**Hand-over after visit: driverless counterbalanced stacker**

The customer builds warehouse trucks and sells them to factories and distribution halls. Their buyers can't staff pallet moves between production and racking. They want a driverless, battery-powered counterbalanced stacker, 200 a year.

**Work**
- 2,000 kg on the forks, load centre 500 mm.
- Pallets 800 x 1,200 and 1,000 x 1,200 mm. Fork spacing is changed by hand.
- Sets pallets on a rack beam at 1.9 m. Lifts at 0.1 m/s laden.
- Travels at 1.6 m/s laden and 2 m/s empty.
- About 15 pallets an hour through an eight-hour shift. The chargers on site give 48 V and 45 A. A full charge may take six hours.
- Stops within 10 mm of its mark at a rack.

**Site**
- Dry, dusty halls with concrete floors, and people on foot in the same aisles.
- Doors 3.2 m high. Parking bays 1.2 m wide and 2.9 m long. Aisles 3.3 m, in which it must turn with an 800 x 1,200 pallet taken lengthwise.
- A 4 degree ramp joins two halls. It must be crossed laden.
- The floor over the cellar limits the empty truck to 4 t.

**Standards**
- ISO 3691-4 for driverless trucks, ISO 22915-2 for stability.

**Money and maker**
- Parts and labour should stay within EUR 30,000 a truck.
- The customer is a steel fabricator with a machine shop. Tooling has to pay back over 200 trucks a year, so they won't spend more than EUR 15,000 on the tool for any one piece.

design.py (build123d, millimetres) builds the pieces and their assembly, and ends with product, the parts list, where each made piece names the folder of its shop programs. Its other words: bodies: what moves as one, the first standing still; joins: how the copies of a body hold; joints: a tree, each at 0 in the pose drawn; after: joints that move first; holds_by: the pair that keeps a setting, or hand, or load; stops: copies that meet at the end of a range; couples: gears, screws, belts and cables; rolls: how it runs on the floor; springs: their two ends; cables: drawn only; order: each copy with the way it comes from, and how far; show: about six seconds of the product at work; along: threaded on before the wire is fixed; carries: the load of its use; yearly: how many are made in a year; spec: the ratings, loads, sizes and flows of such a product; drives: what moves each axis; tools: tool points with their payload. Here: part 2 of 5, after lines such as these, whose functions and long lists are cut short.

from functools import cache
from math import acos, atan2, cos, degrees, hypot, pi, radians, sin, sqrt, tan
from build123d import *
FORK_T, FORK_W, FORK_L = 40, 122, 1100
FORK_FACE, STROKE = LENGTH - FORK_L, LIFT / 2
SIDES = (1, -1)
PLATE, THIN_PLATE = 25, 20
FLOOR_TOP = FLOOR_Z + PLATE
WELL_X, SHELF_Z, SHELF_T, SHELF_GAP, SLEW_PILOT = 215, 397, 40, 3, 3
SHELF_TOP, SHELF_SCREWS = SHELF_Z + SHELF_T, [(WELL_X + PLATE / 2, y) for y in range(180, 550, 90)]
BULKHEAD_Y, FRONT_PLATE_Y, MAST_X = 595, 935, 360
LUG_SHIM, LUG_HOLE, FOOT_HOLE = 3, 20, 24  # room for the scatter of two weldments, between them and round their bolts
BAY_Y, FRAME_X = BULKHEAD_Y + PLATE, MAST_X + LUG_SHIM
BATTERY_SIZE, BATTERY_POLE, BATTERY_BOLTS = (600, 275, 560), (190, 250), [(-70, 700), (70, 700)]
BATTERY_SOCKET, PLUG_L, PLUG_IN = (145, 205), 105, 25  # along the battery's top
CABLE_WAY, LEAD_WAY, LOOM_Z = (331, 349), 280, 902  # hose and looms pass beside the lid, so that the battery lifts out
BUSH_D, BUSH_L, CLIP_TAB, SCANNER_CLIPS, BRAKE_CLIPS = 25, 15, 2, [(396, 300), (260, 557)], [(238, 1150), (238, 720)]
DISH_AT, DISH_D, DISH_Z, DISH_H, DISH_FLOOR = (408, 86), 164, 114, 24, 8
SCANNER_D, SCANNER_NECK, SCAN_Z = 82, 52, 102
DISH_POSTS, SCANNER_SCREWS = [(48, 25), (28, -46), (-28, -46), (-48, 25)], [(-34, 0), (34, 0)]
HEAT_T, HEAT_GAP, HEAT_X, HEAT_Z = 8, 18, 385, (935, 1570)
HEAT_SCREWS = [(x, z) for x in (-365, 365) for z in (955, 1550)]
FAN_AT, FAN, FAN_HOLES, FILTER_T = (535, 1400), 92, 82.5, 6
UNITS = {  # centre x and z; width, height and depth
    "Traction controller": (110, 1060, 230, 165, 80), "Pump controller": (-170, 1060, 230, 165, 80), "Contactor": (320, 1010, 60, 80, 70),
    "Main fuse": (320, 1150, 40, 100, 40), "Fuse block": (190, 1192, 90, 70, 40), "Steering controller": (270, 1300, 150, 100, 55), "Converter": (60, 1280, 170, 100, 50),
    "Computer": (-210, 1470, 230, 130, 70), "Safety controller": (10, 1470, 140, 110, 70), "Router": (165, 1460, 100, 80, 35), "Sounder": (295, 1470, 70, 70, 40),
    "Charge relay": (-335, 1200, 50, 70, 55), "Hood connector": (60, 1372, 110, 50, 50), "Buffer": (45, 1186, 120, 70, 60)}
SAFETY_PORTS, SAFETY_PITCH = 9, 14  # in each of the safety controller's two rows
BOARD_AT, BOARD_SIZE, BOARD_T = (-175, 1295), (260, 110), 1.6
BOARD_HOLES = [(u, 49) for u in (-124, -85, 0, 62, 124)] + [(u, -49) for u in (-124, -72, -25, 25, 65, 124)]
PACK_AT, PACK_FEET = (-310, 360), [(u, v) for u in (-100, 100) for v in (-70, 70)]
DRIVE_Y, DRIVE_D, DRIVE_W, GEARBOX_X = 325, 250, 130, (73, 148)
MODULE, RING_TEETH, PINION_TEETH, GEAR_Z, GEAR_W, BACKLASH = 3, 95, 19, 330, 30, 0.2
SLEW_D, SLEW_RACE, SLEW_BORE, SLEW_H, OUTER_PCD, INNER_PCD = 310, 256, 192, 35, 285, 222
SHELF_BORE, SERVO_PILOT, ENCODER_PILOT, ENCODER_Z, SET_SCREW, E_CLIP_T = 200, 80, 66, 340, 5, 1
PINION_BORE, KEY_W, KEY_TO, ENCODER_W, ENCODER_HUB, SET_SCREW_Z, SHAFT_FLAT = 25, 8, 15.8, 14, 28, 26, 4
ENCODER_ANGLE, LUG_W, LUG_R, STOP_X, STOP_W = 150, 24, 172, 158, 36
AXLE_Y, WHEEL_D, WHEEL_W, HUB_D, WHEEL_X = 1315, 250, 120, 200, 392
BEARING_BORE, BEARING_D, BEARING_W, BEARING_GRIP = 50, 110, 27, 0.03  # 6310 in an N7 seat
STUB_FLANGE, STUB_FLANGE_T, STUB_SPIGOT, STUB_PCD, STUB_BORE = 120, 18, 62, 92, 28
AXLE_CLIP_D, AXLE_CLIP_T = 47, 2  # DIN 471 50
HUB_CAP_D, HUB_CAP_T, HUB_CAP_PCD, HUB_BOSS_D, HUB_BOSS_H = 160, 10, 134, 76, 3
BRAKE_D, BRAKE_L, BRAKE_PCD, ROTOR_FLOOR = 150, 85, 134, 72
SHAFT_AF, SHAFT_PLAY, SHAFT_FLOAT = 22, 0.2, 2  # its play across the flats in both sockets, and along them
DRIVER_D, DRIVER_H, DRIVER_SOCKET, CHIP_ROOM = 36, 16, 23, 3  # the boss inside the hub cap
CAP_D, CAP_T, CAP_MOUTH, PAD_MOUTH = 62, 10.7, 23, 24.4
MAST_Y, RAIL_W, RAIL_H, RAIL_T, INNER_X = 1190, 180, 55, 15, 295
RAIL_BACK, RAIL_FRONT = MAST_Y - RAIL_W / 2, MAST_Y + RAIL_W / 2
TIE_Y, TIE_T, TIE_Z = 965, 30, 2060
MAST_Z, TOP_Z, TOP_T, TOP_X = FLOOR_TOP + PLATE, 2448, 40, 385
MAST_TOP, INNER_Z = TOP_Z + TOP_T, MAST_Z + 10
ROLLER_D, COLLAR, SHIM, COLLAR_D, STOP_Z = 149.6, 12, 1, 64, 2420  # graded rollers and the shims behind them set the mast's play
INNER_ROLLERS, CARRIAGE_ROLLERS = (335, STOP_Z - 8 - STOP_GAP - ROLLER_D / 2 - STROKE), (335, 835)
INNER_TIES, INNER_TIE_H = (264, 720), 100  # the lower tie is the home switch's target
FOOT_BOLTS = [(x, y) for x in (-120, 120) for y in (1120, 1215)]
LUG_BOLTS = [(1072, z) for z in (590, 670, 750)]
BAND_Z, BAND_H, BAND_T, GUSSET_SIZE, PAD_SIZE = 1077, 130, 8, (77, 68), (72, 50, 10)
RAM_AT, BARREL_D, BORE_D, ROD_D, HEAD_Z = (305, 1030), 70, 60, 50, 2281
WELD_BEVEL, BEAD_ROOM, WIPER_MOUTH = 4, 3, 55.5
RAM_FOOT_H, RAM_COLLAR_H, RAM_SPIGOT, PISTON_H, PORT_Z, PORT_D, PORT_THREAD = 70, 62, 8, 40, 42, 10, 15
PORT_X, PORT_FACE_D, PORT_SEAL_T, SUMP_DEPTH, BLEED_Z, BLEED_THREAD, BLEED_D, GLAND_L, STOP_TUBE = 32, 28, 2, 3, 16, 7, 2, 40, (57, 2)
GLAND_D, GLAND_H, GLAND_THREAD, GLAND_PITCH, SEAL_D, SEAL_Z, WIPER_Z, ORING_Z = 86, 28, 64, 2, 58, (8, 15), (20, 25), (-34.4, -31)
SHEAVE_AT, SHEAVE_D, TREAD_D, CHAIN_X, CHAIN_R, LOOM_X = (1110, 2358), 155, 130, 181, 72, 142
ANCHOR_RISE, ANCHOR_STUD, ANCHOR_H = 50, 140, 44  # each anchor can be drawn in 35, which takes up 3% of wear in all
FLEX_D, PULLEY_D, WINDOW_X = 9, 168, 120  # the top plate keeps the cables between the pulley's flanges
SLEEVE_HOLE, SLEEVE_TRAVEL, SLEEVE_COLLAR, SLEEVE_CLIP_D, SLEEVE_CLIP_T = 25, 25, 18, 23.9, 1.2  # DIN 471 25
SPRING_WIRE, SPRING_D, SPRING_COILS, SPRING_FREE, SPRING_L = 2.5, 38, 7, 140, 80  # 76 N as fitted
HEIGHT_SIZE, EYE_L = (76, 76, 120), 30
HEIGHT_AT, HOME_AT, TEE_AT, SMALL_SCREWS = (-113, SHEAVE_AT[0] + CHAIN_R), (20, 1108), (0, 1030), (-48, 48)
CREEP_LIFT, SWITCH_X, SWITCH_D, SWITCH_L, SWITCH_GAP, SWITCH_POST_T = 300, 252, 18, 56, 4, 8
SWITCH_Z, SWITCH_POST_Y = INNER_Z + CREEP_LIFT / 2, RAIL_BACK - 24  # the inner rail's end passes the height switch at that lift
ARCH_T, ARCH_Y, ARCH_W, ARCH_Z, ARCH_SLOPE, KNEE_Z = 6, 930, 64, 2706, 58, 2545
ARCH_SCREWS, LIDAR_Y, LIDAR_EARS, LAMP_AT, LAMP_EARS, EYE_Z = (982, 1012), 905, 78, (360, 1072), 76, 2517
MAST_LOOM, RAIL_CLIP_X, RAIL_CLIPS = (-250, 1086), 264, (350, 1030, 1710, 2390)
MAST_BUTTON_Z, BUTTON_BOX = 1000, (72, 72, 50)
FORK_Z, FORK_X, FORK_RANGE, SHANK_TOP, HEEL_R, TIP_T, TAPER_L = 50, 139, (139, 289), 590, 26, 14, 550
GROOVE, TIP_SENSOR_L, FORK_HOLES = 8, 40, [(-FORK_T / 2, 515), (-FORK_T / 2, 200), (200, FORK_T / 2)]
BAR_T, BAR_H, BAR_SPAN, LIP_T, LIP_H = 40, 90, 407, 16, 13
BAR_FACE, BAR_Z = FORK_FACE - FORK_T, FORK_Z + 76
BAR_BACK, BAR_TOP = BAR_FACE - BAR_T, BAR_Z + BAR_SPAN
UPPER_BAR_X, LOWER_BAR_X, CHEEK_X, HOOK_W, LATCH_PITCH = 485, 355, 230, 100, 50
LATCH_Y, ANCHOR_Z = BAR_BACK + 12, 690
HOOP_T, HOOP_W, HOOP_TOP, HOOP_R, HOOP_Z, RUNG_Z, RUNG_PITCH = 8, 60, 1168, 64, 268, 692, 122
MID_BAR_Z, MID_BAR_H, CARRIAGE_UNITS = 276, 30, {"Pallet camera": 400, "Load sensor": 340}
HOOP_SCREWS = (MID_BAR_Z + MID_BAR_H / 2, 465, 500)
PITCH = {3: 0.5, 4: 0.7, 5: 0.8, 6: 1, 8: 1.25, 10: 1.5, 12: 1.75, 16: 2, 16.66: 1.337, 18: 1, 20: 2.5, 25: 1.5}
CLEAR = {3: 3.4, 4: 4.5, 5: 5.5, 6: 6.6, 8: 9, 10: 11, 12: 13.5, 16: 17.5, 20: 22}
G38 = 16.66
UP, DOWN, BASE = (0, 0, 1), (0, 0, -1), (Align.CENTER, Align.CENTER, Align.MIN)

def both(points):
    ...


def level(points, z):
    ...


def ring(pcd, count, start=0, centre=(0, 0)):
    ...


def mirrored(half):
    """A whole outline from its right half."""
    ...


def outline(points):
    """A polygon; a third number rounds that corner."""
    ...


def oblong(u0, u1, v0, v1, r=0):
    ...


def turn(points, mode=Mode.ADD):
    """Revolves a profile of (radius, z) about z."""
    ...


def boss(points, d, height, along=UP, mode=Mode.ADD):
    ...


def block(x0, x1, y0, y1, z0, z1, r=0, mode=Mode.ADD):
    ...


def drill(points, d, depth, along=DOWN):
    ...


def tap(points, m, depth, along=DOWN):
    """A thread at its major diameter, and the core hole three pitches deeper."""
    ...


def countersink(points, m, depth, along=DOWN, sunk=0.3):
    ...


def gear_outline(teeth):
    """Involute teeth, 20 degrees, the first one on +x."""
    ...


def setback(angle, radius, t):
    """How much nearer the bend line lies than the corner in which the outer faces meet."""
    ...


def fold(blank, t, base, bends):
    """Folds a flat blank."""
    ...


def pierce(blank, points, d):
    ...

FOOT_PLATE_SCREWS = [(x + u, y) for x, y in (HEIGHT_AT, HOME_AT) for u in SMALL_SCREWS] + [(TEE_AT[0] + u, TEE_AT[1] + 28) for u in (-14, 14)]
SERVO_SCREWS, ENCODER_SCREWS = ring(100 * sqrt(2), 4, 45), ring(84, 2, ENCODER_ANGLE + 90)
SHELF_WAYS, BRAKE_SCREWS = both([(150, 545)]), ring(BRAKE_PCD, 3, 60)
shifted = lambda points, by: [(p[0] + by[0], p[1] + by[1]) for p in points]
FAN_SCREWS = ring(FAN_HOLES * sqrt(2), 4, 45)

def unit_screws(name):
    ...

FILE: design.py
def make_cooling_plate():
    with BuildPart() as part:
        block(-HEAT_X, HEAT_X, *HEAT_Z, 0, HEAT_T, 8)
        drill(level(HEAT_SCREWS, HEAT_T), CLEAR[6], HEAT_T)
        tap(level([p for name, unit in UNITS.items() for p in shifted(unit_screws(name), unit)], HEAT_T), 5, HEAT_T)
        tap(level(shifted(BOARD_HOLES, BOARD_AT), HEAT_T), 3, HEAT_T)
    return part.part


def make_distribution_board():
    with BuildPart() as part:
        block(-BOARD_SIZE[0] / 2, BOARD_SIZE[0] / 2, -BOARD_SIZE[1] / 2, BOARD_SIZE[1] / 2, 0, BOARD_T)
        drill(level(BOARD_HOLES, BOARD_T), 3.2, BOARD_T)
    return part.part


# Steering gears

def make_ring_gear():
    with BuildPart() as part:
        extrude(gear_outline(RING_TEETH), GEAR_W, dir=UP)
        turn([(0, 0), (SLEW_BORE / 2 + 1, 0), (SLEW_BORE / 2, 1), (SLEW_BORE / 2, GEAR_W), (0, GEAR_W)], Mode.SUBTRACT)
        drill(level(ring(INNER_PCD, 8, 22.5), GEAR_W), CLEAR[12], GEAR_W)
    return part.part


def make_steering_pinion():
    with BuildPart() as part:
        extrude(gear_outline(PINION_TEETH), GEAR_W, dir=UP)
        turn([(0, 0), (PINION_BORE / 2, 0), (PINION_BORE / 2, GEAR_W - 0.5), (PINION_BORE / 2 + 0.5, GEAR_W), (0, GEAR_W)], Mode.SUBTRACT)
        block(0, KEY_TO, -KEY_W / 2, KEY_W / 2, 0, GEAR_W, mode=Mode.SUBTRACT)  # keyway for DIN 6885 8 x 7
    return part.part


def make_encoder_pinion():
    with BuildPart() as part:
        extrude(gear_outline(PINION_TEETH), ENCODER_W, dir=UP)
        boss([(0, 0, 0)], ENCODER_HUB, SET_SCREW_Z + 6)
        drill([(0, 0, 0)], 10, SET_SCREW_Z + 6, UP)
        drill([(ENCODER_HUB / 2, 0, SET_SCREW_Z)], SET_SCREW, ENCODER_HUB / 2 - 3, (-1, 0, 0))
    return part.part


# Load wheels

HUB_SEATS, HUB_FACE, HUB_SCREWS = (2 + BEARING_W, 70), WHEEL_W - HUB_CAP_T, ring(HUB_CAP_PCD, 6)
STUB_SHOULDER = STUB_FLANGE_T + WHEEL_X + 2 - FRAME_X
STUB_GROOVE = STUB_SHOULDER + HUB_SEATS[1] - 2 + BEARING_W
STUB_L = STUB_GROOVE + 6
SHAFT_START = FRAME_X - ROTOR_FLOOR
SHAFT_L = WHEEL_X + HUB_FACE - DRIVER_H + DRIVER_SOCKET - SHAFT_FLOAT - SHAFT_START


def make_stub_axle():  # hollow for the brake shaft
    spigot, seat, root, end = STUB_SPIGOT / 2, BEARING_BORE / 2, AXLE_CLIP_D / 2, STUB_GROOVE + AXLE_CLIP_T + 0.15
    mouth, floor = DRIVER_D / 2 + 1, STUB_SHOULDER + HUB_FACE - 2 - DRIVER_H - 2  # room for the hub cap's boss
    with BuildPart() as part:
        turn([(STUB_BORE / 2, 0), (STUB_FLANGE / 2 - 1, 0), (STUB_FLANGE / 2, 1), (STUB_FLANGE / 2, STUB_FLANGE_T), (spigot, STUB_FLANGE_T), (spigot, STUB_SHOULDER - 0.5), (spigot - 0.5, STUB_SHOULDER),
              (seat, STUB_SHOULDER), (seat, STUB_GROOVE), (root, STUB_GROOVE), (root, end), (seat, end), (seat, STUB_L - 1), (seat - 1, STUB_L),
              (mouth + 0.5, STUB_L), (mouth, STUB_L - 0.5), (mouth, floor), (STUB_BORE / 2, floor)])
        drill(level(ring(STUB_PCD, 6), 0), CLEAR[12], STUB_FLANGE_T, UP)
    return part.part


def make_wheel_hub():
    r, seat, pilot = HUB_D / 2, (BEARING_D - BEARING_GRIP) / 2, HUB_CAP_D / 2  # seats for two 6310 bearings
    with BuildPart() as part:
        turn([(seat + 1, 0), (r - 1, 0), (r, 1), (r, WHEEL_W - 1), (r - 1, WHEEL_W), (pilot + 1, WHEEL_W), (pilot, WHEEL_W - 1), (pilot, HUB_FACE), (seat + 1, HUB_FACE), (seat, HUB_FACE - 1),
              (seat, HUB_SEATS[1]), (seat - 6, HUB_SEATS[1]), (seat - 6, HUB_SEATS[0]), (seat, HUB_SEATS[0]), (seat, 1)])
        tap(level(HUB_SCREWS, HUB_FACE), 8, 18)
    return part.part


def hub_cap_blank():
    """As it is turned, with a pilot hole for the broach."""
    r, boss_r, top = HUB_CAP_D / 2 - 0.15, HUB_BOSS_D / 2, HUB_CAP_T + HUB_BOSS_H
    driver, pilot, floor = DRIVER_D / 2, (SHAFT_AF + SHAFT_PLAY) / 2, DRIVER_SOCKET + CHIP_ROOM - DRIVER_H
    with BuildPart() as part:
        turn([(0, floor), (pilot, floor), (pilot, 2 - DRIVER_H), (pilot + 2, -DRIVER_H), (driver - 1, -DRIVER_H), (driver, 1 - DRIVER_H), (driver, -2), (driver + 2, 0), (r - 0.5, 0), (r, 0.5),
              (r, HUB_CAP_T - 1.5), (r - 1.5, HUB_CAP_T), (boss_r, HUB_CAP_T), (boss_r - HUB_BOSS_H, top), (0, top)])
        countersink(level(HUB_SCREWS, HUB_CAP_T), 8, HUB_CAP_T)
    return part.part


def make_hub_cap():
    # Its hexagon socket takes the brake's 250 N m at 165 MPa
    with BuildPart() as part:
        add(hub_cap_blank())
        hexagon(SHAFT_AF + SHAFT_PLAY, -DRIVER_H, DRIVER_SOCKET - DRIVER_H, Mode.SUBTRACT)
    return part.part


def make_brake_shaft():
    """It floats, greased, in the sockets of hub cap and brake rotor, and so carries torque only: they may be 1 out of line, and their fits allow 0.4."""
    with BuildPart() as part:
        hexagon(SHAFT_AF, 0, SHAFT_L)
    return part.part


def make_shaft_pad():
    """In the bottom of the hub cap's socket it keeps the brake shaft from knocking endwise. It is drawn as fitted, squeezed by 30%."""
    r, t = (SHAFT_AF + SHAFT_PLAY) / 2, SHAFT_FLOAT + CHIP_ROOM
    return revolved((0, 0), (r, 0), (r, t), (0, t))


def make_bearing_spacer():
    with BuildPart() as part:
        turn([(25.5, 0), (30, 0), (30, HUB_SEATS[1] - HUB_SEATS[0]), (25.5, HUB_SEATS[1] - HUB_SEATS[0])])
    return part.part


def end_disc(mouth):
    """It bears on an inner ring."""
    r = CAP_D / 2
    with BuildPart() as part:
        turn([(CLEAR[10] / 2, 0), (r, 0), (r, CAP_T - 1.5), (r - 1.5, CAP_T), (mouth / 2, CAP_T), (CLEAR[10] / 2, CAP_T - (mouth - CLEAR[10]) / 2)])
    return part.part


def make_end_cap():
    return end_disc(CAP_MOUTH)


def make_thrust_pad():  # guides the mast sideways on the rail's web
    return end_disc(PAD_MOUTH)


# Mast

def rail(length, holes, clips=()):
    w, t = RAIL_W / 2, RAIL_T
    with BuildPart() as part:
        extrude(outline(mirrored([(w, 0), (w, RAIL_H), (w - t, RAIL_H), (w - t, t)])), length)  # rolled mast channel, without its root radii
        for z, d in holes:
            drill([(0, 0, z)], d, t, (0, 1, 0))
        for z in clips:
            tap([(w, INNER_X - RAIL_CLIP_X, z)], 5, 8, (-1, 0, 0))
    return part.part


OUTER_L, INNER_L = TOP_Z - 4 - MAST_Z, TOP_Z - INNER_Z


def make_outer_rail():
    with BuildPart() as part:
        add(rail(OUTER_L, [(STOP_Z - MAST_Z, 16)]))
        tap([(u, 0, MAST_BUTTON_Z - MAST_Z) for u in SMALL_SCREWS], 5, 10, (0, 1, 0))  # blind, as the mast's rollers run behind the web
    return part.part


def make_inner_rail():
    return rail(INNER_L, [(z - INNER_Z, 20) for z in INNER_ROLLERS], [z - INNER_Z for z in RAIL_CLIPS])


def make_mast_foot():
    with BuildPart() as part:
        block(-MAST_X, MAST_X, TIE_Y + 5, RAIL_FRONT + 10, 0, PLATE, 8)
        tap(level(FOOT_BOLTS, PLATE), 20, PLATE)
        countersink(level(both([RAM_AT]), 0), 12, PLATE, UP)
        tap(level(FOOT_PLATE_SCREWS, PLATE), 5, 12)
    return part.part


def make_switch_post():
    with BuildPart() as part:
        extrude(outline([(SWITCH_X - 20, MAST_Z), (SWITCH_X + 20, MAST_Z), (SWITCH_X + 20, SWITCH_Z + 20, 8), (SWITCH_X - 20, SWITCH_Z + 20, 8)]), SWITCH_POST_T)
        drill([(SWITCH_X, SWITCH_Z, SWITCH_POST_T)], SWITCH_D + 0.5, SWITCH_POST_T)
    return part.part


def make_upper_tie():
    x, inner = MAST_X + 0.5, MAST_X - RAIL_H - 5
    with BuildPart() as part:
        extrude(outline(mirrored([(x + 16, TIE_Y, 14), (x + 16, RAIL_FRONT + 4, 4), (x, RAIL_FRONT + 4), (x, RAIL_BACK + 4), (x + 3, RAIL_BACK - 1, 2), (x - 1, RAIL_BACK - 5, 2), (x - 6, RAIL_BACK),
                                  (inner, RAIL_BACK), (inner - 2, RAIL_BACK - 5, 2), (inner - 45, RAIL_BACK - 22, 20)])), TIE_T)
        drill(level(both([RAM_AT]), TIE_T), BARREL_D + 2 * BEAD_ROOM, TIE_T)
        drill(level(both([(CHAIN_X, SHEAVE_AT[0] - CHAIN_R)]), TIE_T), CLEAR[16], TIE_T)
        drill([(LOOM_X, SHEAVE_AT[0] - CHAIN_R, TIE_T)], SLEEVE_HOLE, TIE_T)
    return part.part


def make_tie_gusset():
    w, h = GUSSET_SIZE
    with BuildPart() as part:
        extrude(outline([(RAIL_BACK - w, TIE_Z - h, 6), (RAIL_BACK, TIE_Z - h), (RAIL_BACK, TIE_Z), (RAIL_BACK - w, TIE_Z)]), BAND_T)
    return part.part


def make_mast_lug():
    with BuildPart() as part:
        block(LUG_BOLTS[0][0] - 26, RAIL_BACK, LUG_BOLTS[0][1] - 35, LUG_BOLTS[-1][1] + 35, 0, THIN_PLATE)
        tap(level(LUG_BOLTS, THIN_PLATE), 16, THIN_PLATE)
    return part.part


def make_lug_shim():  # picked from 1 to 5 thick, to fill the gap between lug and side plate
    with BuildPart() as part:
        block(LUG_BOLTS[0][0] - 24, LUG_BOLTS[0][0] + 24, LUG_BOLTS[0][1] - 30, LUG_BOLTS[-1][1] + 60, 0, LUG_SHIM, 5)
        drill(level(LUG_BOLTS, LUG_SHIM), LUG_HOLE, LUG_SHIM)
    return part.part


BAND_Y = RAM_AT[1] - BARREL_D / 2 - BEAD_ROOM - BAND_T


def flat_cylinder_band():
    line = RAIL_BACK - BAND_Y - setback(90, 10, BAND_T)
    return oblong(0, line + 100, -BAND_H / 2, BAND_H / 2), BAND_T, (20, 0), [((line, BAND_H), (line, -BAND_H), -90, 10)]


def make_cylinder_band():
    with BuildPart() as part:
        add(fold(*flat_cylinder_band()))
    return part.part


def make_inner_tie():
    with BuildPart() as part:
        block(RAIL_H - INNER_X, INNER_X - RAIL_H, 0, INNER_TIE_H, 0, RAIL_T)
    return part.part


def make_top_plate():
    with BuildPart() as part:
        block(-TOP_X, TOP_X, TIE_Y, RAIL_FRONT + 14, 0, TOP_T, 5)
        block(-WINDOW_X, WINDOW_X, 1045, 1225, 0, TOP_T, 25, Mode.SUBTRACT)
        drill(level(both([RAM_AT]), TOP_T), CLEAR[16], TOP_T)
        drill([(*MAST_LOOM, TOP_T)], BUSH_D, TOP_T)
        tap([(LAMP_AT[0], LAMP_AT[1] + s * LAMP_EARS, TOP_T) for s in SIDES], 5, 12)
        for s in SIDES:
            tap([(s * TOP_X, y, TOP_T / 2) for y in ARCH_SCREWS], 8, 18, (-s, 0, 0))
    return part.part


def make_corner_pad():
    w, h, t = PAD_SIZE
    with BuildPart() as part:
        block(TOP_X - 2 - w, TOP_X - 2, TOP_Z, TOP_Z + h, 0, t, 3)
    return part.part


def make_sheave_bracket():
    y, z = SHEAVE_AT
    with BuildPart() as part:
        extrude(outline([(y - 50, z - 50, 40), (y + 50, z - 50, 40), (y + 50, TOP_Z), (y - 50, TOP_Z)]), PLATE)
        drill([(y, z, PLATE)], 20, PLATE)
    return part.part


PIN_L = COLLAR - SHIM + BEARING_W - 0.2
PIN_PROFILE = [(9.4, -10), (9.9, -9.5), (9.9, 0), (COLLAR_D / 2, 0), (COLLAR_D / 2, COLLAR - SHIM), (BEARING_BORE / 2, COLLAR - SHIM),
               (BEARING_BORE / 2, PIN_L - 1), (BEARING_BORE / 2 - 1, PIN_L)]


def make_roller_stub():
    with BuildPart() as part:
        turn([(0, -10), *PIN_PROFILE, (0, PIN_L)])
        tap([(0, 0, PIN_L)], 10, 20)
    return part.part


SHEAVE_W, CLIP_Z, CLIP_T, CLIP_D = 41, (6.4, 9), 2.5, 112.6


def make_sheave():
    seat, r, tread = (BEARING_D - BEARING_GRIP) / 2, SHEAVE_D / 2, TREAD_D / 2  # seat for a 6310 bearing, groove for a snap ring SB 110
    with BuildPart() as part:
        turn([(seat + 1, 0), (r, 0), (r, 6), (tread, 6), (tread, SHEAVE_W - 6), (r, SHEAVE_W - 6), (r, SHEAVE_W - 2), (r - 2, SHEAVE_W), (38, SHEAVE_W), (38, CLIP_Z[1] + BEARING_W),
              (seat, CLIP_Z[1] + BEARING_W), (seat, CLIP_Z[1]), (CLIP_D / 2, CLIP_Z[1]), (CLIP_D / 2, CLIP_Z[0]), (seat, CLIP_Z[0]), (seat, 1)])
    return part.part


PULLEY_W, PULLEY_PIN_L = 28, CAP_T + 28.6


def make_pulley_pin():
    with BuildPart() as part:
        turn([(CLEAR[10] / 2, 0), (CAP_D / 2, 0), (CAP_D / 2, CAP_T), (14.95, CAP_T), (14.95, PULLEY_PIN_L - 0.5), (14.45, PULLEY_PIN_L), (CLEAR[10] / 2, PULLEY_PIN_L)])
    return part.part


def make_loom_pulley():
    r, tread = PULLEY_D / 2, CHAIN_R - FLEX_D / 2
    with BuildPart() as part:
        turn([(15.5, 0), (r, 0), (r, 3), (tread, 3), (tread, PULLEY_W - 3), (r, PULLEY_W - 3), (r, PULLEY_W), (15, PULLEY_W), (15, 0.5)])
    return part.part


SLEEVE_GROOVE = SPRING_L + TIE_T + SLEEVE_TRAVEL


def make_loom_sleeve():
    """It slides in the upper tie, and its spring keeps the cables taut as the chains stretch. Its shoulder and its circlip end its travel."""
    shank, shoulder, collar, end = SLEEVE_HOLE / 2 - 0.15, SPRING_D / 2 - SPRING_WIRE - 1, SPRING_D / 2 + 2, SLEEVE_GROOVE + SLEEVE_CLIP_T + 0.4
    with BuildPart() as part:
        turn([(0, -SLEEVE_COLLAR), (collar, -SLEEVE_COLLAR), (collar, 0), (shoulder, 0), (shoulder, SPRING_L - SLEEVE_TRAVEL), (shank, SPRING_L - SLEEVE_TRAVEL), (shank, SLEEVE_GROOVE),
              (SLEEVE_CLIP_D / 2, SLEEVE_GROOVE), (SLEEVE_CLIP_D / 2, end), (shank, end), (shank, end + 3), (shank - 1, end + 4), (0, end + 4)])
        drill([(0, 0, end + 4)], 2 * FLEX_D + 1.5, end + 4 + SLEEVE_COLLAR)
        tap([(0, 0, -SLEEVE_COLLAR)], 25, 13, UP)  # cable gland M25 x 1.5
    return part.part


def make_loom_spring():
    return sleeve(SPRING_D - 2 * SPRING_WIRE, SPRING_D, 0, SPRING_L)


# Lift cylinders: single-acting rams, their insides

BARREL_Z, COLLAR_Z = MAST_Z + RAM_FOOT_H, HEAD_Z - RAM_COLLAR_H
BARREL_L, ROD_Z = COLLAR_Z + RAM_SPIGOT - BARREL_Z, BARREL_Z + RAM_SPIGOT + PISTON_H


def make_cylinder_foot():
    top = RAM_FOOT_H + RAM_SPIGOT
    with BuildPart() as part:
        turn([(0, 0), (BARREL_D / 2, 0), (BARREL_D / 2, RAM_FOOT_H - WELD_BEVEL), (BARREL_D / 2 - WELD_BEVEL, RAM_FOOT_H),  # the barrel is butt-welded over the spigot
              (BORE_D / 2 - 0.2, RAM_FOOT_H), (BORE_D / 2 - 0.2, top - 1), (BORE_D / 2 - 1.2, top), (ROD_D / 2, top),
              (ROD_D / 2, top - SUMP_DEPTH), (0, top - SUMP_DEPTH)])  # the oil gets under the seated piston
        tap([(0, 0, 0)], 12, 20, UP)
        drill([(0, 0, top)], 12, top - PORT_Z + 8)
        drill([(PORT_X, 0, PORT_Z)], PORT_FACE_D, BARREL_D / 2 - PORT_X, (1, 0, 0))  # port G3/8 to ISO 1179, with its sealing face
        tap([(PORT_X, 0, PORT_Z)], G38, PORT_THREAD, (-1, 0, 0))
        drill([(PORT_X, 0, PORT_Z)], PORT_D, PORT_X, (-1, 0, 0))
    return part.part


def make_cylinder_barrel():
    with BuildPart() as part:
        turn([(BORE_D / 2, 0), (BARREL_D / 2, 0), (BARREL_D / 2, BARREL_L), (BORE_D / 2, BARREL_L)])
    return part.part


def make_cylinder_collar():
    h, r, thread = RAM_COLLAR_H, GLAND_D / 2, GLAND_THREAD / 2
    with BuildPart() as part:
        turn([(BARREL_D / 2 + 0.15, 0), (r - 3, 0), (r, 3), (r, h), (thread, h), (thread, h - 16), (thread + 0.5, h - 16), (thread + 0.5, h - 22), (BORE_D / 2 + 0.5, h - 22), (BORE_D / 2, h - 24),
              (BORE_D / 2, RAM_SPIGOT), (BARREL_D / 2 + 0.15, RAM_SPIGOT)])
        tap([(r, 0, BLEED_Z)], 6, BLEED_THREAD, (-1, 0, 0))  # bleed screw just under the gland
        drill([(r, 0, BLEED_Z)], BLEED_D, r - ROD_D / 2, (-1, 0, 0))
    return part.part


def make_gland():
    """Tightened to 200 N m. With the oil's thrust, that puts 20 MPa on the 8 of wall between thread relief and seal groove, and 140 on the relief's corner."""
    bore, r, spigot, seal = ROD_D / 2 + 0.05, GLAND_D / 2, BORE_D / 2 - 0.05, SEAL_D / 2
    with BuildPart() as part:
        turn([(bore + 1, -GLAND_L), (spigot - 0.5, -GLAND_L), (spigot, 1.5 - GLAND_L), (spigot, ORING_Z[0]), (28, ORING_Z[0]), (28, ORING_Z[1]), (spigot, ORING_Z[1]), (spigot, -19), (GLAND_THREAD / 2, -19),
              (GLAND_THREAD / 2, -5), (30.5, -5), (30.5, 0), (r, 0), (r, GLAND_H - 2), (r - 2, GLAND_H), (WIPER_MOUTH / 2, GLAND_H),  # wiper housing to ISO 6195 A
              (WIPER_MOUTH / 2, WIPER_Z[1]), (seal, WIPER_Z[1]), (seal, WIPER_Z[0]), (bore, WIPER_Z[0]), (bore, SEAL_Z[1]), (seal, SEAL_Z[1]), (seal, SEAL_Z[0]), (bore, SEAL_Z[0]), (bore, 2 - GLAND_L)])
        drill(level(ring(72, 2), GLAND_H), 6, 8)  # pin spanner
    return part.part


def make_guide_piston():
    r = BORE_D / 2 - 0.2
    with BuildPart() as part:
        turn([(13.9, 0), (r - 1, 0), (r, 1), (r, PISTON_H - 1), (r - 1, PISTON_H), (CLEAR[12] / 2, PISTON_H), (CLEAR[12] / 2, 13.9 - CLEAR[12] / 2)])
        drill(level(ring(ROD_D, 4), PISTON_H), 6, PISTON_H)  # the oil passes to both sides
    return part.part


STOP_TUBE_L = HEAD_Z - GLAND_L - ROD_Z - STROKE


def make_stop_tube():
    """It stands on the piston, and meets the gland at the end of the stroke."""
    d, wall = STOP_TUBE
    with BuildPart() as part:
        turn([(d / 2 - wall, 0), (d / 2, 0), (d / 2, STOP_TUBE_L), (d / 2 - wall, STOP_TUBE_L)])
    return part.part


def make_cylinder_rod():
    # Too long for the lathe, it has no lead-in, and the gland goes on over a fitting cone
    with BuildPart() as part:
        boss([(0, 0, 0)], ROD_D, TOP_Z - ROD_Z)
        tap([(0, 0, 0)], 12, 26, UP)
        tap([(0, 0, TOP_Z - ROD_Z)], 16, 28)
    return part.part


# Lidar arch

ARCH_PLACE = Pos(0, 0, ARCH_Z - ARCH_T)

def flat_arch():
    t, r = ARCH_T, 8
    run = (ARCH_Z - KNEE_Z) / tan(radians(ARCH_SLOPE))
    first = TOP_X + t - run - setback(ARCH_SLOPE, r, t)
    second = first + hypot(run, ARCH_Z - KNEE_Z) - setback(ARCH_SLOPE, r, t) - setback(90 - ARCH_SLOPE, r, t)
    leg = lambda z: second + KNEE_Z - z - setback(90 - ARCH_SLOPE, r, t)
    y0, y1, reach = ARCH_Y - ARCH_W / 2, ARCH_Y + ARCH_W / 2, ARCH_SCREWS[-1] + 16
    blank = outline(mirrored([(40, LIDAR_Y - 62, 30), (LIDAR_EARS + 22, LIDAR_Y - 20, 10), (LIDAR_EARS + 40, y0, 20), (leg(2500), y0, 10), (leg(TOP_Z + 2), TIE_Y - 10, 10), (leg(TOP_Z + 2), reach, 4),
                              (leg(MAST_TOP + 4), reach, 4), (leg(MAST_TOP + 4), y1, 6), (75, y1, 20), (40, y1 + 8, 20)]))
    blank = pierce(blank, [(0, LIDAR_Y)], 92)
    blank = pierce(blank, both([(LIDAR_EARS, LIDAR_Y)]), 6)
    blank = pierce(blank, both([(leg(TOP_Z + TOP_T / 2), y) for y in ARCH_SCREWS]), CLEAR[8])
    blank = pierce(blank, [(-leg(EYE_Z - 6), ARCH_Y + v) for v in (-16, 16)], CLEAR[6])
    lines = [(first, -ARCH_SLOPE), (second, ARCH_SLOPE - 90)]
    return blank, t, (150, ARCH_Y), [((s * x, ARCH_Y + s * 40), (s * x, ARCH_Y - s * 40), angle, r) for s in SIDES for x, angle in lines]


def make_arch():
    with BuildPart() as part:
        add(fold(*flat_arch()))
    return part.part


# Carriage, backrest and forks

LATCH_HOLES = both([(x, LATCH_Y) for x in range(FORK_RANGE[0], FORK_RANGE[1] + 1, LATCH_PITCH)])
FORK_STOPS = both([(FORK_RANGE[0] - HOOK_W / 2 - 8, LATCH_Y), (FORK_RANGE[1] + HOOK_W / 2 + 8, LATCH_Y)])
STEP_Z, BAR_Y = BAR_TOP - LIP_H, BAR_BACK + BAR_T / 2


def make_cheek():
    back = MAST_Y - 52
    with BuildPart() as part:
        extrude(outline([(back, 270, 25), (1310, 270, 30), (1372, BAR_Z + 22, 15), (BAR_BACK, BAR_Z + 22), (BAR_BACK, STEP_Z - 10), (1365, STEP_Z - 10, 10), (MAST_Y + 55, 890, 30), (back, 890, 30)]), PLATE)
        drill([(MAST_Y, z, PLATE) for z in CARRIAGE_ROLLERS], 20, PLATE)
    return part.part


def make_upper_bar():
    with BuildPart() as part:
        block(-UPPER_BAR_X, UPPER_BAR_X, BAR_BACK, BAR_FACE, BAR_TOP - BAR_H, BAR_TOP)
        block(-UPPER_BAR_X, UPPER_BAR_X, BAR_BACK, BAR_FACE - LIP_T, STEP_Z, BAR_TOP, mode=Mode.SUBTRACT)
        drill(level(LATCH_HOLES, STEP_Z), 13, 14)  # wider than the hook's play, so that the lip and not the pin takes the fork's pull
        tap(level(FORK_STOPS, STEP_Z), 10, 20)
        for s in SIDES:
            tap([(s * UPPER_BAR_X, BAR_Y, z) for z in HOOP_SCREWS[1:]], 10, 22, (-s, 0, 0))
    return part.part


def make_lower_bar():
    with BuildPart() as part:
        block(-LOWER_BAR_X, LOWER_BAR_X, BAR_BACK, BAR_FACE, BAR_Z, BAR_Z + BAR_H)
        block(-LOWER_BAR_X, LOWER_BAR_X, BAR_BACK, BAR_FACE - LIP_T, BAR_Z, BAR_Z + LIP_H, mode=Mode.SUBTRACT)
    return part.part


def make_middle_bar():
    with BuildPart() as part:
        block(-UPPER_BAR_X, UPPER_BAR_X, BAR_BACK, BAR_FACE, MID_BAR_Z, MID_BAR_Z + MID_BAR_H)
        for s in SIDES:
            tap([(s * UPPER_BAR_X, BAR_Y, HOOP_SCREWS[0])], 10, 22, (-s, 0, 0))
    return part.part


def make_anchor_block():
    with BuildPart() as part:
        block(-HEIGHT_AT[0] - CHAIN_X - 12, CHEEK_X - PLATE - CHAIN_X, -30, 30, 0, PLATE)
        drill([(0, 0, PLATE)], CLEAR[16], PLATE)
        tap([(LOOM_X - CHAIN_X, 0, PLATE)], 25, PLATE)  # cable gland M25 x 1.5
        tap([(-HEIGHT_AT[0] - CHAIN_X, 0, 0)], 6, 14, UP)  # the left one takes the height encoder's wire
    return part.part


def make_sensor_plate():
    with BuildPart() as part:
        block(-70, 70, MID_BAR_Z + 12, BAR_TOP - BAR_H + 25, 0, 15, 5)
        drill([(u, z, 15) for z in CARRIAGE_UNITS.values() for u in (-32, 32)], CLEAR[5], 15)
        drill([(0, z, 15) for z in CARRIAGE_UNITS.values()], BUSH_D, 15)
    return part.part


def flat_backrest_hoop():
    t, back = HOOP_T, setback(90, HOOP_R, HOOP_T)
    line = UPPER_BAR_X + t - back
    leg = lambda z: line + HOOP_TOP - z - back
    y0 = FORK_FACE - HOOP_W
    blank = outline(mirrored([(leg(570), y0, 40), (leg(520), BAR_BACK, 20), (leg(HOOP_Z), BAR_BACK, 6), (leg(HOOP_Z), FORK_FACE, 10)]))
    blank = pierce(blank, both([(leg(z), BAR_Y) for z in HOOP_SCREWS]), CLEAR[10])
    return blank, t, (0, y0 + 20), [((s * line, y0 + 30 + s * 32), (s * line, y0 + 30 - s * 32), -90, HOOP_R) for s in SIDES]


def make_backrest_hoop():
    with BuildPart() as part:
        add(fold(*flat_backrest_hoop()))
    return part.part


def make_backrest_rail():
    with BuildPart() as part:
        block(-UPPER_BAR_X, UPPER_BAR_X, -20, 20, 0, 10)
    return part.part


RUNG_L = HOOP_TOP - HOOP_T - RUNG_Z - 10


def make_backrest_upright():
    with BuildPart() as part:
        block(-HOOP_T / 2, HOOP_T / 2, -20, 20, 0, RUNG_L)
    return part.part


TAPER_ANGLE = degrees(atan2(FORK_T - TIP_T, TAPER_L))
TAPER = Pos(FORK_L - TAPER_L, 0) * Rot(0, 0, TAPER_ANGLE)


def make_fork():
    """x along the blade from the fork face, y up from its underside. The heel is bent without upsetting."""
    top = SHANK_TOP - FORK_Z
    with BuildPart() as part:
        extrude(outline([(0, FORK_T, HEEL_R), (FORK_L, FORK_T), (FORK_L, FORK_T - TIP_T), (FORK_L - TAPER_L, 0), (-FORK_T, 0, HEEL_R + FORK_T), (-FORK_T, top), (0, top)]), FORK_W / 2, both=True)
        groove = [oblong(-FORK_T, FORK_L, -GROOVE, GROOVE), TAPER * oblong(0, TAPER_L + GROOVE, -GROOVE, GROOVE)]
        for stretch in groove:  # the tip sensor and its cable lie in the underside
            extrude(stretch, GROOVE / 2, both=True, mode=Mode.SUBTRACT)
        drill(level(FORK_HOLES, FORK_W / 2), CLEAR[10], FORK_W)  # they hold it on the machine, then take the cable's ties
    return part.part


UPPER_HOOK, LOWER_HOOK, HOOK_GAP = (50, 50, LIP_H - 1), (40, 35, LIP_H), LIP_T + 1  # depth, height, finger


def hook(size):
    """z from the finger's tip, y = 0 on the fork's back."""
    depth, height, finger = size
    with BuildPart() as part:
        block(-HOOK_W / 2, HOOK_W / 2, -depth, 0, 0, height)
        block(-HOOK_W / 2, HOOK_W / 2, -HOOK_GAP, 0, 0, finger, mode=Mode.SUBTRACT)
    return part.part


def make_upper_hook():
    with BuildPart() as part:
        add(hook(UPPER_HOOK))
        tap([(0, LATCH_Y - BAR_FACE, UPPER_HOOK[1])], 16, 28)
        drill([(0, LATCH_Y - BAR_FACE, UPPER_HOOK[1])], 11, UPPER_HOOK[1])
    return part.part


def make_lower_hook():
    with BuildPart() as part:
        add(hook(LOWER_HOOK))
    return part.part


# Standard parts

CAP_HEAD = {3: 5.5, 4: 7, 5: 8.5, 6: 10, 8: 13, 10: 16, 12: 18, 16: 24, 20: 30}
KEY = {3: 2.5, 4: 3, 5: 4, 6: 5, 8: 6, 10: 8, 12: 10, 16: 14, 20: 17}
NUT = {4: (7, 3.2), 16: (24, 14.8), 20: (30, 18)}
BUTTON_HEAD = {4: (7.6, 2.2), 6: (10.5, 3.3), 8: (14, 4.4), 10: (17.5, 5.5)}


def hexagon(af, z0, z1, mode=Mode.ADD):
    extrude(Pos(0, 0, z0) * outline(ring(af / cos(pi / 6), 6)), z1 - z0, dir=UP, mode=mode)


@cache
def fastener(name):
    """A screw, nut, washer, rod or standoff from its designation."""
    kind, size = name.split()
    m, length = (*map(int, size[1:].split("x")), 0)[:2]
    shank = [(0, -length), (m / 2 - 0.4, -length), (m / 2, 0.4 - length)]
    with BuildPart() as part:
        if kind == "ISO4762":
            turn([*shank, (m / 2, 0), (CAP_HEAD[m] / 2, 0), (CAP_HEAD[m] / 2, 0.9 * m), (CAP_HEAD[m] / 2 - 0.1 * m, m), (0, m)])
            hexagon(KEY[m], 0.45 * m, m, Mode.SUBTRACT)
        elif kind == "ISO10642":
            turn([*shank, (m / 2, -0.62 * m), (1.12 * m, 0), (0, 0)])
            hexagon(0.62 * m, -0.44 * m, 0, Mode.SUBTRACT)
        elif kind == "ISO7380":
            d, h = BUTTON_HEAD[m]
            turn([*shank, (m / 2, 0), (d / 2, 0), (d / 2, 0.15 * h), (0.4 * d, 0.6 * h), (0.22 * d, h), (0, h)])
            hexagon(0.55 * m, 0.3 * h, h, Mode.SUBTRACT)
        elif kind in ("ROD", "ISO4026"):
            turn([*shank, (m / 2, 0), (0, 0)])
        elif kind == "ISO4032":
            hexagon(NUT[m][0], 0, NUT[m][1])
            drill([(0, 0, 0)], m, NUT[m][1], UP)
        else:
            bore, d, h = {"ISO7089 M20": (21, 37, 3), "ISO7089 M16": (17, 30, 3)}.get(name, (m, 8.7, length))
            turn([(bore / 2, 0), (d / 2, 0), (d / 2, h), (bore / 2, h)])
    return part.part


def revolved(*points):
    with BuildPart() as part:
        turn(points)
    return part.part


def sleeve(bore, d, z0, z1):
    return revolved((bore / 2, z0), (d / 2, z0), (d / 2, z1), (bore / 2, z1))


def make_rod_seal():
    """A U-cup, with its lips as they are before fitting."""
    inner, outer, heel, lips = ROD_D / 2, SEAL_D / 2, SEAL_Z[1] - 0.3, SEAL_Z[0] + 0.3
    return revolved((inner + 0.05, heel), (outer - 0.05, heel), (outer + 0.35, lips), (outer - 1, lips), ((inner + outer) / 2, (heel + lips) / 2), (inner + 1, lips), (inner - 0.35, lips))


def make_wiper():
    """Its heel lies in the groove, and its lip stands out of the gland."""
    inner, outer, neck, low, high = ROD_D / 2, SEAL_D / 2 + 0.3, WIPER_MOUTH / 2 - 0.25, WIPER_Z[0], WIPER_Z[1] - 0.2
    return revolved((inner + 0.5, low), (outer, low), (outer, high), (neck, high), (neck, GLAND_H), (inner + 0.4, GLAND_H + 2.5), (inner - 0.3, GLAND_H + 2.5), (inner + 0.5, high))


def race(r, w, play=0):
    """The line between a bearing's rings, from z = 0 to w."""
    return [(r + play, 0), (r + play, 0.3 * w), (r + play + 0.2 * w, 0.5 * w), (r + play, 0.7 * w), (r + play, w)]


def make_inner_ring():
    return revolved((BEARING_BORE / 2, BEARING_W), (BEARING_BORE / 2, 0), *race(35, BEARING_W))


def outer_ring(d):
    return revolved((d / 2 - 1.5, BEARING_W), (d / 2, BEARING_W - 1.5), (d / 2, 1.5), (d / 2 - 1.5, 0), *race(35, BEARING_W, 0.05))


def make_snap_ring():
    with BuildPart() as part:
        add(sleeve(CLIP_D - 6.8, CLIP_D, 0, CLIP_T))
        block(40, 60, -9, 9, 0, CLIP_T, mode=Mode.SUBTRACT)
    return part.part


def circlip(groove, d, t, gap):
    with BuildPart() as part:
        add(sleeve(groove, d, 0, t))
        block(0, d, -gap / 2, gap / 2, 0, t, mode=Mode.SUBTRACT)
    return part.part


def tyre(bore, d, w):
    return revolved((bore / 2, 0), (d / 2, 0, 8), (d / 2, w, 8), (bore / 2, w))


def standoff(af, length, male, stud, female):
    with BuildPart() as part:
        hexagon(af, 0, length)
        boss([(0, 0, 0)], male, stud, DOWN)
        drill([(0, 0, length)], female, 0.7 * length)
    return part.part


# Bought drives

WHEEL_BOLTS = ring(100, 5, 90)


def make_drive_gearbox():
    axle, flange, (inner, outer) = (0, 0, DRIVE_D / 2), GEAR_Z - 25, GEARBOX_X
    with BuildPart() as part:
        boss([(27, 0, axle[2])], 140, inner - 27, (1, 0, 0))
        extrude(Plane.YZ.offset(inner) * outline(mirrored([(90, 35, 85), (90, 190, 80), (62, 262, 60), (62, flange)])), outer - inner, dir=(1, 0, 0))
        chamfer(part.faces().sort_by(Axis.X)[-1].edges(), 10)
        boss([(outer, 0, axle[2])], 110, 14, (1, 0, 0))  # bearing cover
        boss([(outer, 0, 235)], 22, 9, (1, 0, 0))  # oil plug
        turn([(0, 262), (95, 262), (112, flange), (135, flange), (135, GEAR_Z), (SLEW_BORE / 2 - 0.05, GEAR_Z), (SLEW_BORE / 2 - 0.05, 374), (SLEW_BORE / 2 - 1, 375), (0, 375)])
        block(-LUG_W / 2, LUG_W / 2, -LUG_R, -125, flange + 2, GEAR_Z - 2)  # steering stop lug
        drill([(27, 0, axle[2])], 50.1, 95, (1, 0, 0))
        drill([(70, 0, axle[2])], 120, 20, (1, 0, 0))
        drill(level(ring(INNER_PCD, 8, 22.5), GEAR_Z), 12, 23)
    return part.part


def make_drive_hub():
    with BuildPart() as part:
        turn([(0, -10), (29.5, -10), (30, -9.5), (30, 5), (65, 5), (65, 25), (25, 25), (25, 70.05), (59, 70.05), (59, 89.95), (25, 89.95), (25, 120), (0, 120)])
        drill(level(WHEEL_BOLTS, 5), 12, 20, UP)
    return part.part


def make_drive_rim():
    with BuildPart() as part:
        turn([(30.05, -10), (80, -10), (84, -DRIVE_W / 2), (95, -DRIVE_W / 2), (95, DRIVE_W / 2), (84, DRIVE_W / 2), (80, 5), (30.05, 5)])
        drill(level(WHEEL_BOLTS, 5), CLEAR[12], 15)
    return part.part


MOTOR_TOP, MOTOR_STUDS = 690, [ring(150, 1, a)[0] for a in (65, 90, 115)]


def make_traction_motor():
    with BuildPart() as part:
        turn([(0, 375), (90, 375), (90, 440), (82, 440), (82, 650), (90, 650), (90, MOTOR_TOP, 4), (0, MOTOR_TOP)])
        with Locations((0, 0, 440)), PolarLocations(85, 24):
            Box(10, 4, 210, align=BASE)  # fins
        boss(level(MOTOR_STUDS, MOTOR_TOP), 16, 14)
    return part.part


def release_screws(points, z):
    """Turned in, they draw a brake's armature back against its springs."""
    for point in points:
        extrude(Pos(*point, z) * outline(ring(13 / cos(pi / 6), 6)), 8, dir=UP)


def make_traction_brake():
    with BuildPart() as part:
        turn([(0, MOTOR_TOP), (62, MOTOR_TOP), (62, 702), (54, 702), (54, 708), (62, 708), (62, 745, 4), (0, 745)])
        release_screws(ring(92, 2, 150), 745)
    return part.part


def make_load_brake():
    """z inward from the side plate. Its bell is centred on the stub axle's flange; two screws in its end release it for towing."""
    bell = STUB_FLANGE / 2 + 0.05
    with BuildPart() as part:
        turn([(bell, 0), (BRAKE_D / 2, 0), (BRAKE_D / 2, BRAKE_L, 2), (0, BRAKE_L), (0, 75), (22.05, 75), (22.05, 58), (55, 58), (55, 38), (22.05, 38), (22.05, 33), (bell, 33)])
        drill(level(BRAKE_SCREWS, BRAKE_L), CLEAR[8], BRAKE_L)
        release_screws(ring(80, 2, 90), BRAKE_L)
    return part.part


def make_brake_rotor():
    with BuildPart() as part:
        turn([(0, 34), (22, 34), (22, 38.05), (54, 38.05), (54, 57.95), (22, 57.95), (22, 74), (0, 74)])
        hexagon(SHAFT_AF + SHAFT_PLAY, 34, ROTOR_FLOOR, Mode.SUBTRACT)
        turn([(0, 34), (14, 34), (10, 38), (0, 38)], Mode.SUBTRACT)  # lead-in
    return part.part


def make_traction_encoder():
    return revolved((0, 745), (29, 745), (29, 775, 3), (0, 775))


def make_slew_inner_ring():
    with BuildPart() as part:
        turn([(SLEW_BORE / 2, SLEW_H), (SLEW_BORE / 2, 0), (SLEW_RACE / 2, 0), *[(r, z + 5) for r, z in race(SLEW_RACE / 2, SLEW_H - 5)]])
        drill(level(ring(INNER_PCD, 8, 22.5), SLEW_H), CLEAR[12], SLEW_H)
        drill(level(ring(INNER_PCD, 8, 22.5), SLEW_H), 20, 13)
    return part.part


def make_slew_outer_ring():
    r = SLEW_D / 2 - 0.05
    with BuildPart() as part:
        turn([(SLEW_RACE / 2 + 0.05, SLEW_H), (r - 0.5, SLEW_H), (r, SLEW_H - 0.5), (r, 0), *race(SLEW_RACE / 2, SLEW_H - 5, 0.05)])
        drill(level(ring(OUTER_PCD, 6), SLEW_H), 12, SLEW_H)
    return part.part


def make_steering_servo():
    pilot, nose = SERVO_PILOT / 2 - 0.02, 5 - SHELF_T
    with BuildPart() as part:
        block(-60, 60, -60, 60, 0, 15, 10)
        turn([(0, nose), (pilot - 1, nose), (pilot, nose + 1), (pilot, 15), (55, 15), (55, 130, 5), (0, 130)])
        block(-40, 40, -40, 40, 130, 285, 10)
        block(-15, 15, -12, 12, 285, 297, 3)  # sockets
        drill(level(SERVO_SCREWS, 15), CLEAR[8], 15)
        drill([(0, 0, nose)], 30.1, 40 - nose, UP)
        drill([(0, 0, 20)], 60, 20, UP)
    return part.part


def make_steering_shaft():
    top = SHELF_TOP - GEAR_Z
    with BuildPart() as part:
        turn([(5, 0.5), (12, 0.5), (12.49, 1), (12.49, GEAR_W), (15, GEAR_W), (15, top + 20.05), (29, top + 20.05), (29, top + 39.95), (0, top + 39.95), (0, 24), (5, 24)])
        block(9, 15.5, -3.98, 3.98, 3, GEAR_W - 2)  # key
    return part.part


def make_steering_encoder():
    pilot, nose = ENCODER_PILOT / 2 - 0.02, -SHELF_T - 15
    with BuildPart() as part:
        turn([(5.05, nose), (11.5, nose), (12, nose + 0.5), (12, -6), (pilot - 0.5, -6), (pilot, -5.5), (pilot, 0), (36, 0), (36, 5), (29, 5), (29, 60, 4), (0, 60), (0, 20), (12, 20), (12, 10), (5.05, 10)])
        extrude(Rot(0, 0, ENCODER_ANGLE + 90) * oblong(-49, 49, -9, 9, 6), 5, dir=UP)
        drill([(0, 0, -1)], 10.1, 11, UP)
        drill(level(ENCODER_SCREWS, 5), CLEAR[5], 5)
    return part.part


def make_encoder_shaft():
    """The pinion stands on an E-clip in its groove."""
    seat = ENCODER_Z - SHELF_TOP
    groove, end = seat - E_CLIP_T - 0.05, seat - 4
    with BuildPart() as part:
        turn([(0, end), (4.98, end), (4.98, groove), (4, groove), (4, seat), (4.98, seat), (4.98, 10.05), (11, 10.05), (11, 19.95), (0, 19.95)])
        block(SHAFT_FLAT, 6, -5, 5, end, seat + SET_SCREW_Z + 6, mode=Mode.SUBTRACT)
    return part.part


PACK_PORT, PACK_SENSOR = (-CABLE_WAY[0] - PACK_AT[0], 105, 235), (120, 30, 290)  # the ends of the hose's ferrule and of the pressure sensor
LOWERING_COIL, HOLDING_COIL, COIL_D, COIL_L = (75, -20, 290), (30, -60, 290), 38, 55


def make_power_pack():
    with BuildPart() as part:
        block(-115, 115, -85, 85, 0, 6, 10)
        block(-88, 88, -85, 85, 6, 260, 18)  # tank
        block(-75, 75, -60, 60, 260, 320, 4)  # valve block
        turn([(0, 320), (72, 320), (72, 560), (60, 585, 10), (0, 585)])  # motor
        boss([(PACK_PORT[0], 60, 290)], 24, PACK_PORT[1] - 48, (0, 1, 0))  # elbow
        boss([PACK_PORT], 21, 290 - PACK_PORT[2])
        boss([LOWERING_COIL], COIL_D, COIL_L, (1, 0, 0))
        boss([HOLDING_COIL], COIL_D, COIL_L, (0, -1, 0))
        boss([PACK_SENSOR], 22, PACK_SENSOR[0] - 75, (-1, 0, 0))
        boss([(-40, -60, 290)], 24, 22, (0, -1, 0))  # relief valve
        boss([(-75, 38, 290)], 26, 28, (-1, 0, 0))  # knob for lowering by hand, ahead of the hood's rim
        boss([(-55, 72, 260)], 22, 30)  # filler and breather
        boss([(60, v, 520) for v in (-24, 0, 24)], 14, 26, (1, 0, 0))
        drill(level(PACK_FEET, 6), CLEAR[8], 6)
    return part.part


def make_battery():
    w, d, h = BATTERY_SIZE
    with BuildPart() as part:
        extrude(Plane.YZ * outline([(12, 0), (d - 12, 0), (d, 12), (d, h - 25), (0, h - 25), (0, 12)]), w / 2, both=True)
        block(-w / 2 + 4, w / 2 - 4, 4, d - 4, h - 25, h, 10)
        for s in SIDES:  # lifting eyes
            extrude(Plane.YZ.offset(s * (w / 2 - 14)) * outline([(d / 2 - 45, h), (d / 2 + 45, h), (d / 2, h + 75, 22)]), 4, both=True)
        drill([(-w / 2, d / 2, h + 26)], 24, w, (1, 0, 0))
        boss(level(both([BATTERY_POLE]), h), 22, 28)
        block(-41, 41, *BATTERY_SOCKET, h, h + 41, 3)
        block(-35, 35, BATTERY_SOCKET[0], BATTERY_SOCKET[0] + PLUG_IN, h + 4, h + 37, mode=Mode.SUBTRACT)
        drill([(x, d, z - FLOOR_TOP) for x, z in BATTERY_BOLTS], 12, 26, (0, -1, 0))
    return part.part


def make_battery_plug():
    with BuildPart() as part:
        block(-35.02, 35.02, 0, PLUG_L, 4, 37)
        block(-35, 35, 30, 44, 37, 88, 4)  # handle
        block(-26, 26, 30, 44, 37, 72, mode=Mode.SUBTRACT)
    return part.part


def make_hose_fitting():
    with BuildPart() as part:
        boss([(0, 0, 0)], G38, 12, DOWN)
        hexagon(22, 0, 22)
        boss([(0, 0, 22)], 19, 26)
        drill([(0, 0, 48)], 8, 60)
    return part.part


def make_bleed_screw():
    """Its cone shuts the bleed hole."""
    seat = BLEED_THREAD + 3 * PITCH[6]
    with BuildPart() as part:
        turn([(0, -seat - 0.5), (BLEED_D / 2 - 0.5, -seat - 0.5), (2.2, 1.2 - seat), (2.2, 1 - BLEED_THREAD), (3, 1 - BLEED_THREAD), (3, 2), (2.5, 7), (2.5, 14), (0, 14)])
        hexagon(8, 2, 7)
    return part.part


def make_hose_tee():
    with BuildPart() as part:
        block(-22, 22, -16, 16, 0, PORT_Z + 16, 3)
        block(-22, 22, 10, 36, 0, 6, 3)
        boss([(-48, 0, PORT_Z)], 19, 96, (1, 0, 0))
        boss([(0, 0, PORT_Z)], 19, 45)
        drill([(u, 28, 6) for u in (-14, 14)], CLEAR[5], 6)
    return part.part


def make_chain_anchor():
    with BuildPart() as part:
        block(-13, 13, -12, 12, 0, ANCHOR_H, 3)
        boss([(0, 0, 0)], 16, ANCHOR_STUD, DOWN)
        block(-8, 8, -12, 12, 20, ANCHOR_H, mode=Mode.SUBTRACT)
        boss([(-15, 0, 33)], 7.9, 30, (1, 0, 0))
    return part.part


def make_latch_body():
    with BuildPart() as part:
        boss([(0, 0, 0)], 16, 24, DOWN)
        hexagon(19, 0, 14)
        drill([(0, 0, 14)], 10.1, 38)
        drill([(0, 0, 0)], 13, 17.5)
    return part.part


def make_latch_pin():
    return revolved((0, -61), (4, -61), (5, -60), (5, -17.4), (6.4, -17.4), (6.4, -12), (5, -12), (5, 14), (9, 14), (9, 22), (15, 26), (15, 34, 3), (0, 34))


# Bought electrics and sensors

def unit_studs(name):
    """Power terminals; on the motor controllers they are B+, B-, U, V and W."""
    _, _, w, h, _ = UNITS[name]
    fixed = {"Contactor": [(0, 22), (0, -22)], "Charge relay": [(0, 18), (0, -18)], "Main fuse": [(0, 32), (0, -32)], "Fuse block": [(u, v) for u in (30, 0, -30) for v in (-20, 20)]}
    return fixed.get(name, [(w * u, -h / 4) for u in (0.36, -0.36, -0.18, 0, 0.18)] if "controller" in name and name != "Safety controller" else [])


def make_unit(name):
    _, _, w, h, d = UNITS[name]
    with BuildPart() as part:
        block(-w / 2 - 13, w / 2 + 13, -h / 2, h / 2, 0, 5, 4)
        block(-w / 2, w / 2, -h / 2 + 1, h / 2 - 1, 5, d - 12, 6)
        if unit_studs(name):
            boss(level(unit_studs(name), d - 12), 16, 12)
        if name == "Safety controller":
            with Locations((0, 0, d - 12)), GridLocations(SAFETY_PITCH, h / 2, SAFETY_PORTS, 2):
                Box(SAFETY_PITCH - 2, 16, 12, align=BASE)
        elif w > 65 and name != "Fuse block":
            block(-w / 4, w / 4, h / 4 - 8, h / 4 + 8, d - 12, d, 2)  # sockets
        if name in ("Computer", "Converter"):
            with Locations((0, -h / 5, d - 12)), GridLocations(12, 0, w // 12 - 1, 1):
                Box(3, h / 2, 12, align=BASE)
        if name == "Router":
            boss([(s * 35, h / 2 - 1, 15) for s in SIDES], 10, 62, (0, 1, 0))  # aerials
        drill(level(unit_screws(name), 5), CLEAR[5], 5)
    return part.part


def make_fan():
    with BuildPart() as part:
        block(-FAN / 2, FAN / 2, -FAN / 2, FAN / 2, 0, 25, 5)
        drill([(0, 0, 25)], FAN - 6, 25)
        boss([(0, 0, 0)], 34, 25)
        with Locations((0, 0, 12)), PolarLocations(30, 7):
            Box(29, 18, 2, rotation=(35, 0, 0))
        drill(level(FAN_SCREWS, 25), CLEAR[4], 25)
    return part.part


def make_fan_filter():
    """The fan blows inward through it."""
    with BuildPart() as part:
        block(-FAN / 2, FAN / 2, -FAN / 2, FAN / 2, 0, FILTER_T, 5)
        drill(level(FAN_SCREWS, FILTER_T), CLEAR[4], FILTER_T)
    return part.part


def make_fan_guard():
    with BuildPart() as part:
        with BuildSketch():
            for r in (44, 35, 26, 17, 8):
                Circle(r)
                Circle(r - 2, mode=Mode.SUBTRACT)
            for angle in (45, -45):
                Rectangle(FAN_HOLES * sqrt(2), 3, rotation=angle)
            with Locations(*FAN_SCREWS):
                Circle(4.5)
                Circle(CLEAR[4] / 2, mode=Mode.SUBTRACT)
        extrude(amount=2)
    return part.part


def boxed_sensor(w, d, h):  # with two ears
    with BuildPart() as part:
        block(SMALL_SCREWS[0] - 8, SMALL_SCREWS[1] + 8, -10, 10, 0, 4, 4)
        block(-w / 2, w / 2, -d / 2, d / 2, 0, h, 6)
        drill([(u, 0, 4) for u in SMALL_SCREWS], CLEAR[5], 4)
    return part.part


def make_height_switch():
    """z = 0 is its sensing face."""
    return revolved((0, -SWITCH_L), (SWITCH_D / 2 - 1, -SWITCH_L), (SWITCH_D / 2, 1 - SWITCH_L), (SWITCH_D / 2, -0.5), (SWITCH_D / 2 - 0.5, 0), (0, 0))


def make_wire_eye():
    with BuildPart() as part:
        turn([(0, -12), (3, -12), (3, 0), (6, 0), (6, 3), (2.5, 5), (2.5, 24), (0, 24)])
        boss([(0, -3, EYE_L)], 18, 6, (0, 1, 0))
        drill([(0, -3, EYE_L)], 8, 6, (0, 1, 0))
    return part.part


def carriage_sensor(h):
    with BuildPart() as part:
        block(-45, 45, -h / 2, h / 2, 0, 30, 8)
        boss([(u, 0, 30) for u in (-22, 22)], 18, 3)
        drill([(u, 0, 0) for u in (-32, 32)], 5, 14, UP)
    return part.part


def make_scanner():
    """Upside down: z = 0 is its mounting face."""
    neck, plane = SCANNER_NECK / 2, SCAN_Z - DISH_Z - DISH_FLOOR
    with BuildPart() as part:
        turn([(0, plane - 11), (neck - 4, plane - 11, 2), (neck - 4, plane - 8), (neck, plane + 8), (neck, 0), (SCANNER_D / 2, 0), (SCANNER_D / 2, 40, 3), (0, 40)])
        drill(level(SCANNER_SCREWS, 0), 5, 12, UP)
    return part.part


def make_lidar_body():
    with BuildPart() as part:
        turn([(0, -44), (38, -44), (44, -38), (44, -24), (41, -22), (45, -16), (45, 0), (52, 0), (52, 28), (0, 28)])
        extrude(Pos(0, 0, 28) * outline([(*p, 14) for p in ring(132, 8, 22.5)]), 66, dir=UP)
        chamfer(part.faces().sort_by(Axis.Z)[-1].edges(), 6)
        boss([(0, 0, 94)], 76, 10)
        for s in SIDES:  # levelling ears
            block(*sorted((s * 48, s * (LIDAR_EARS + 16))), -17, 17, 0, 24, 4)
        drill([(s * LIDAR_EARS, 0, 24) for s in SIDES], CLEAR[6], 24)
    return part.part


def make_lidar_window():
    return revolved((0, 104), (36, 104), (39, 109), (37, 110), (37, 112), (40, 113), (44, 124), (0, 124))


def make_lidar_cap():
    return revolved((0, 124), (70, 124, 4), (72, 195, 56), (0, 195))


def make_lamp_base():
    with BuildPart() as part:
        block(-22, 22, -66, 66, 0, 30, 8)
        block(-9, 9, -LAMP_EARS - 7, LAMP_EARS + 7, 0, 4, 4)
        drill([(0, s * LAMP_EARS, 4) for s in SIDES], CLEAR[5], 4)
    return part.part


def make_lamp_lens():
    with BuildPart() as part:
        block(-24, 24, -69, 69, 30, 66, 10)
        fillet(part.faces().sort_by(Axis.Z)[-1].edges(), 7)
    return part.part


def make_mast_camera():
    """z outward from the arch's leg, y up."""
    with BuildPart() as part:
        block(-30, 30, -21, 21, 0, 26, 8)
        block(-40, 40, -26, 26, 26, 100, 14)
        fillet(part.faces().sort_by(Axis.Z)[-1].edges(), 12)
        drill([(u, -6, 0) for u in (-16, 16)], 6, 14, UP)
    return part.part
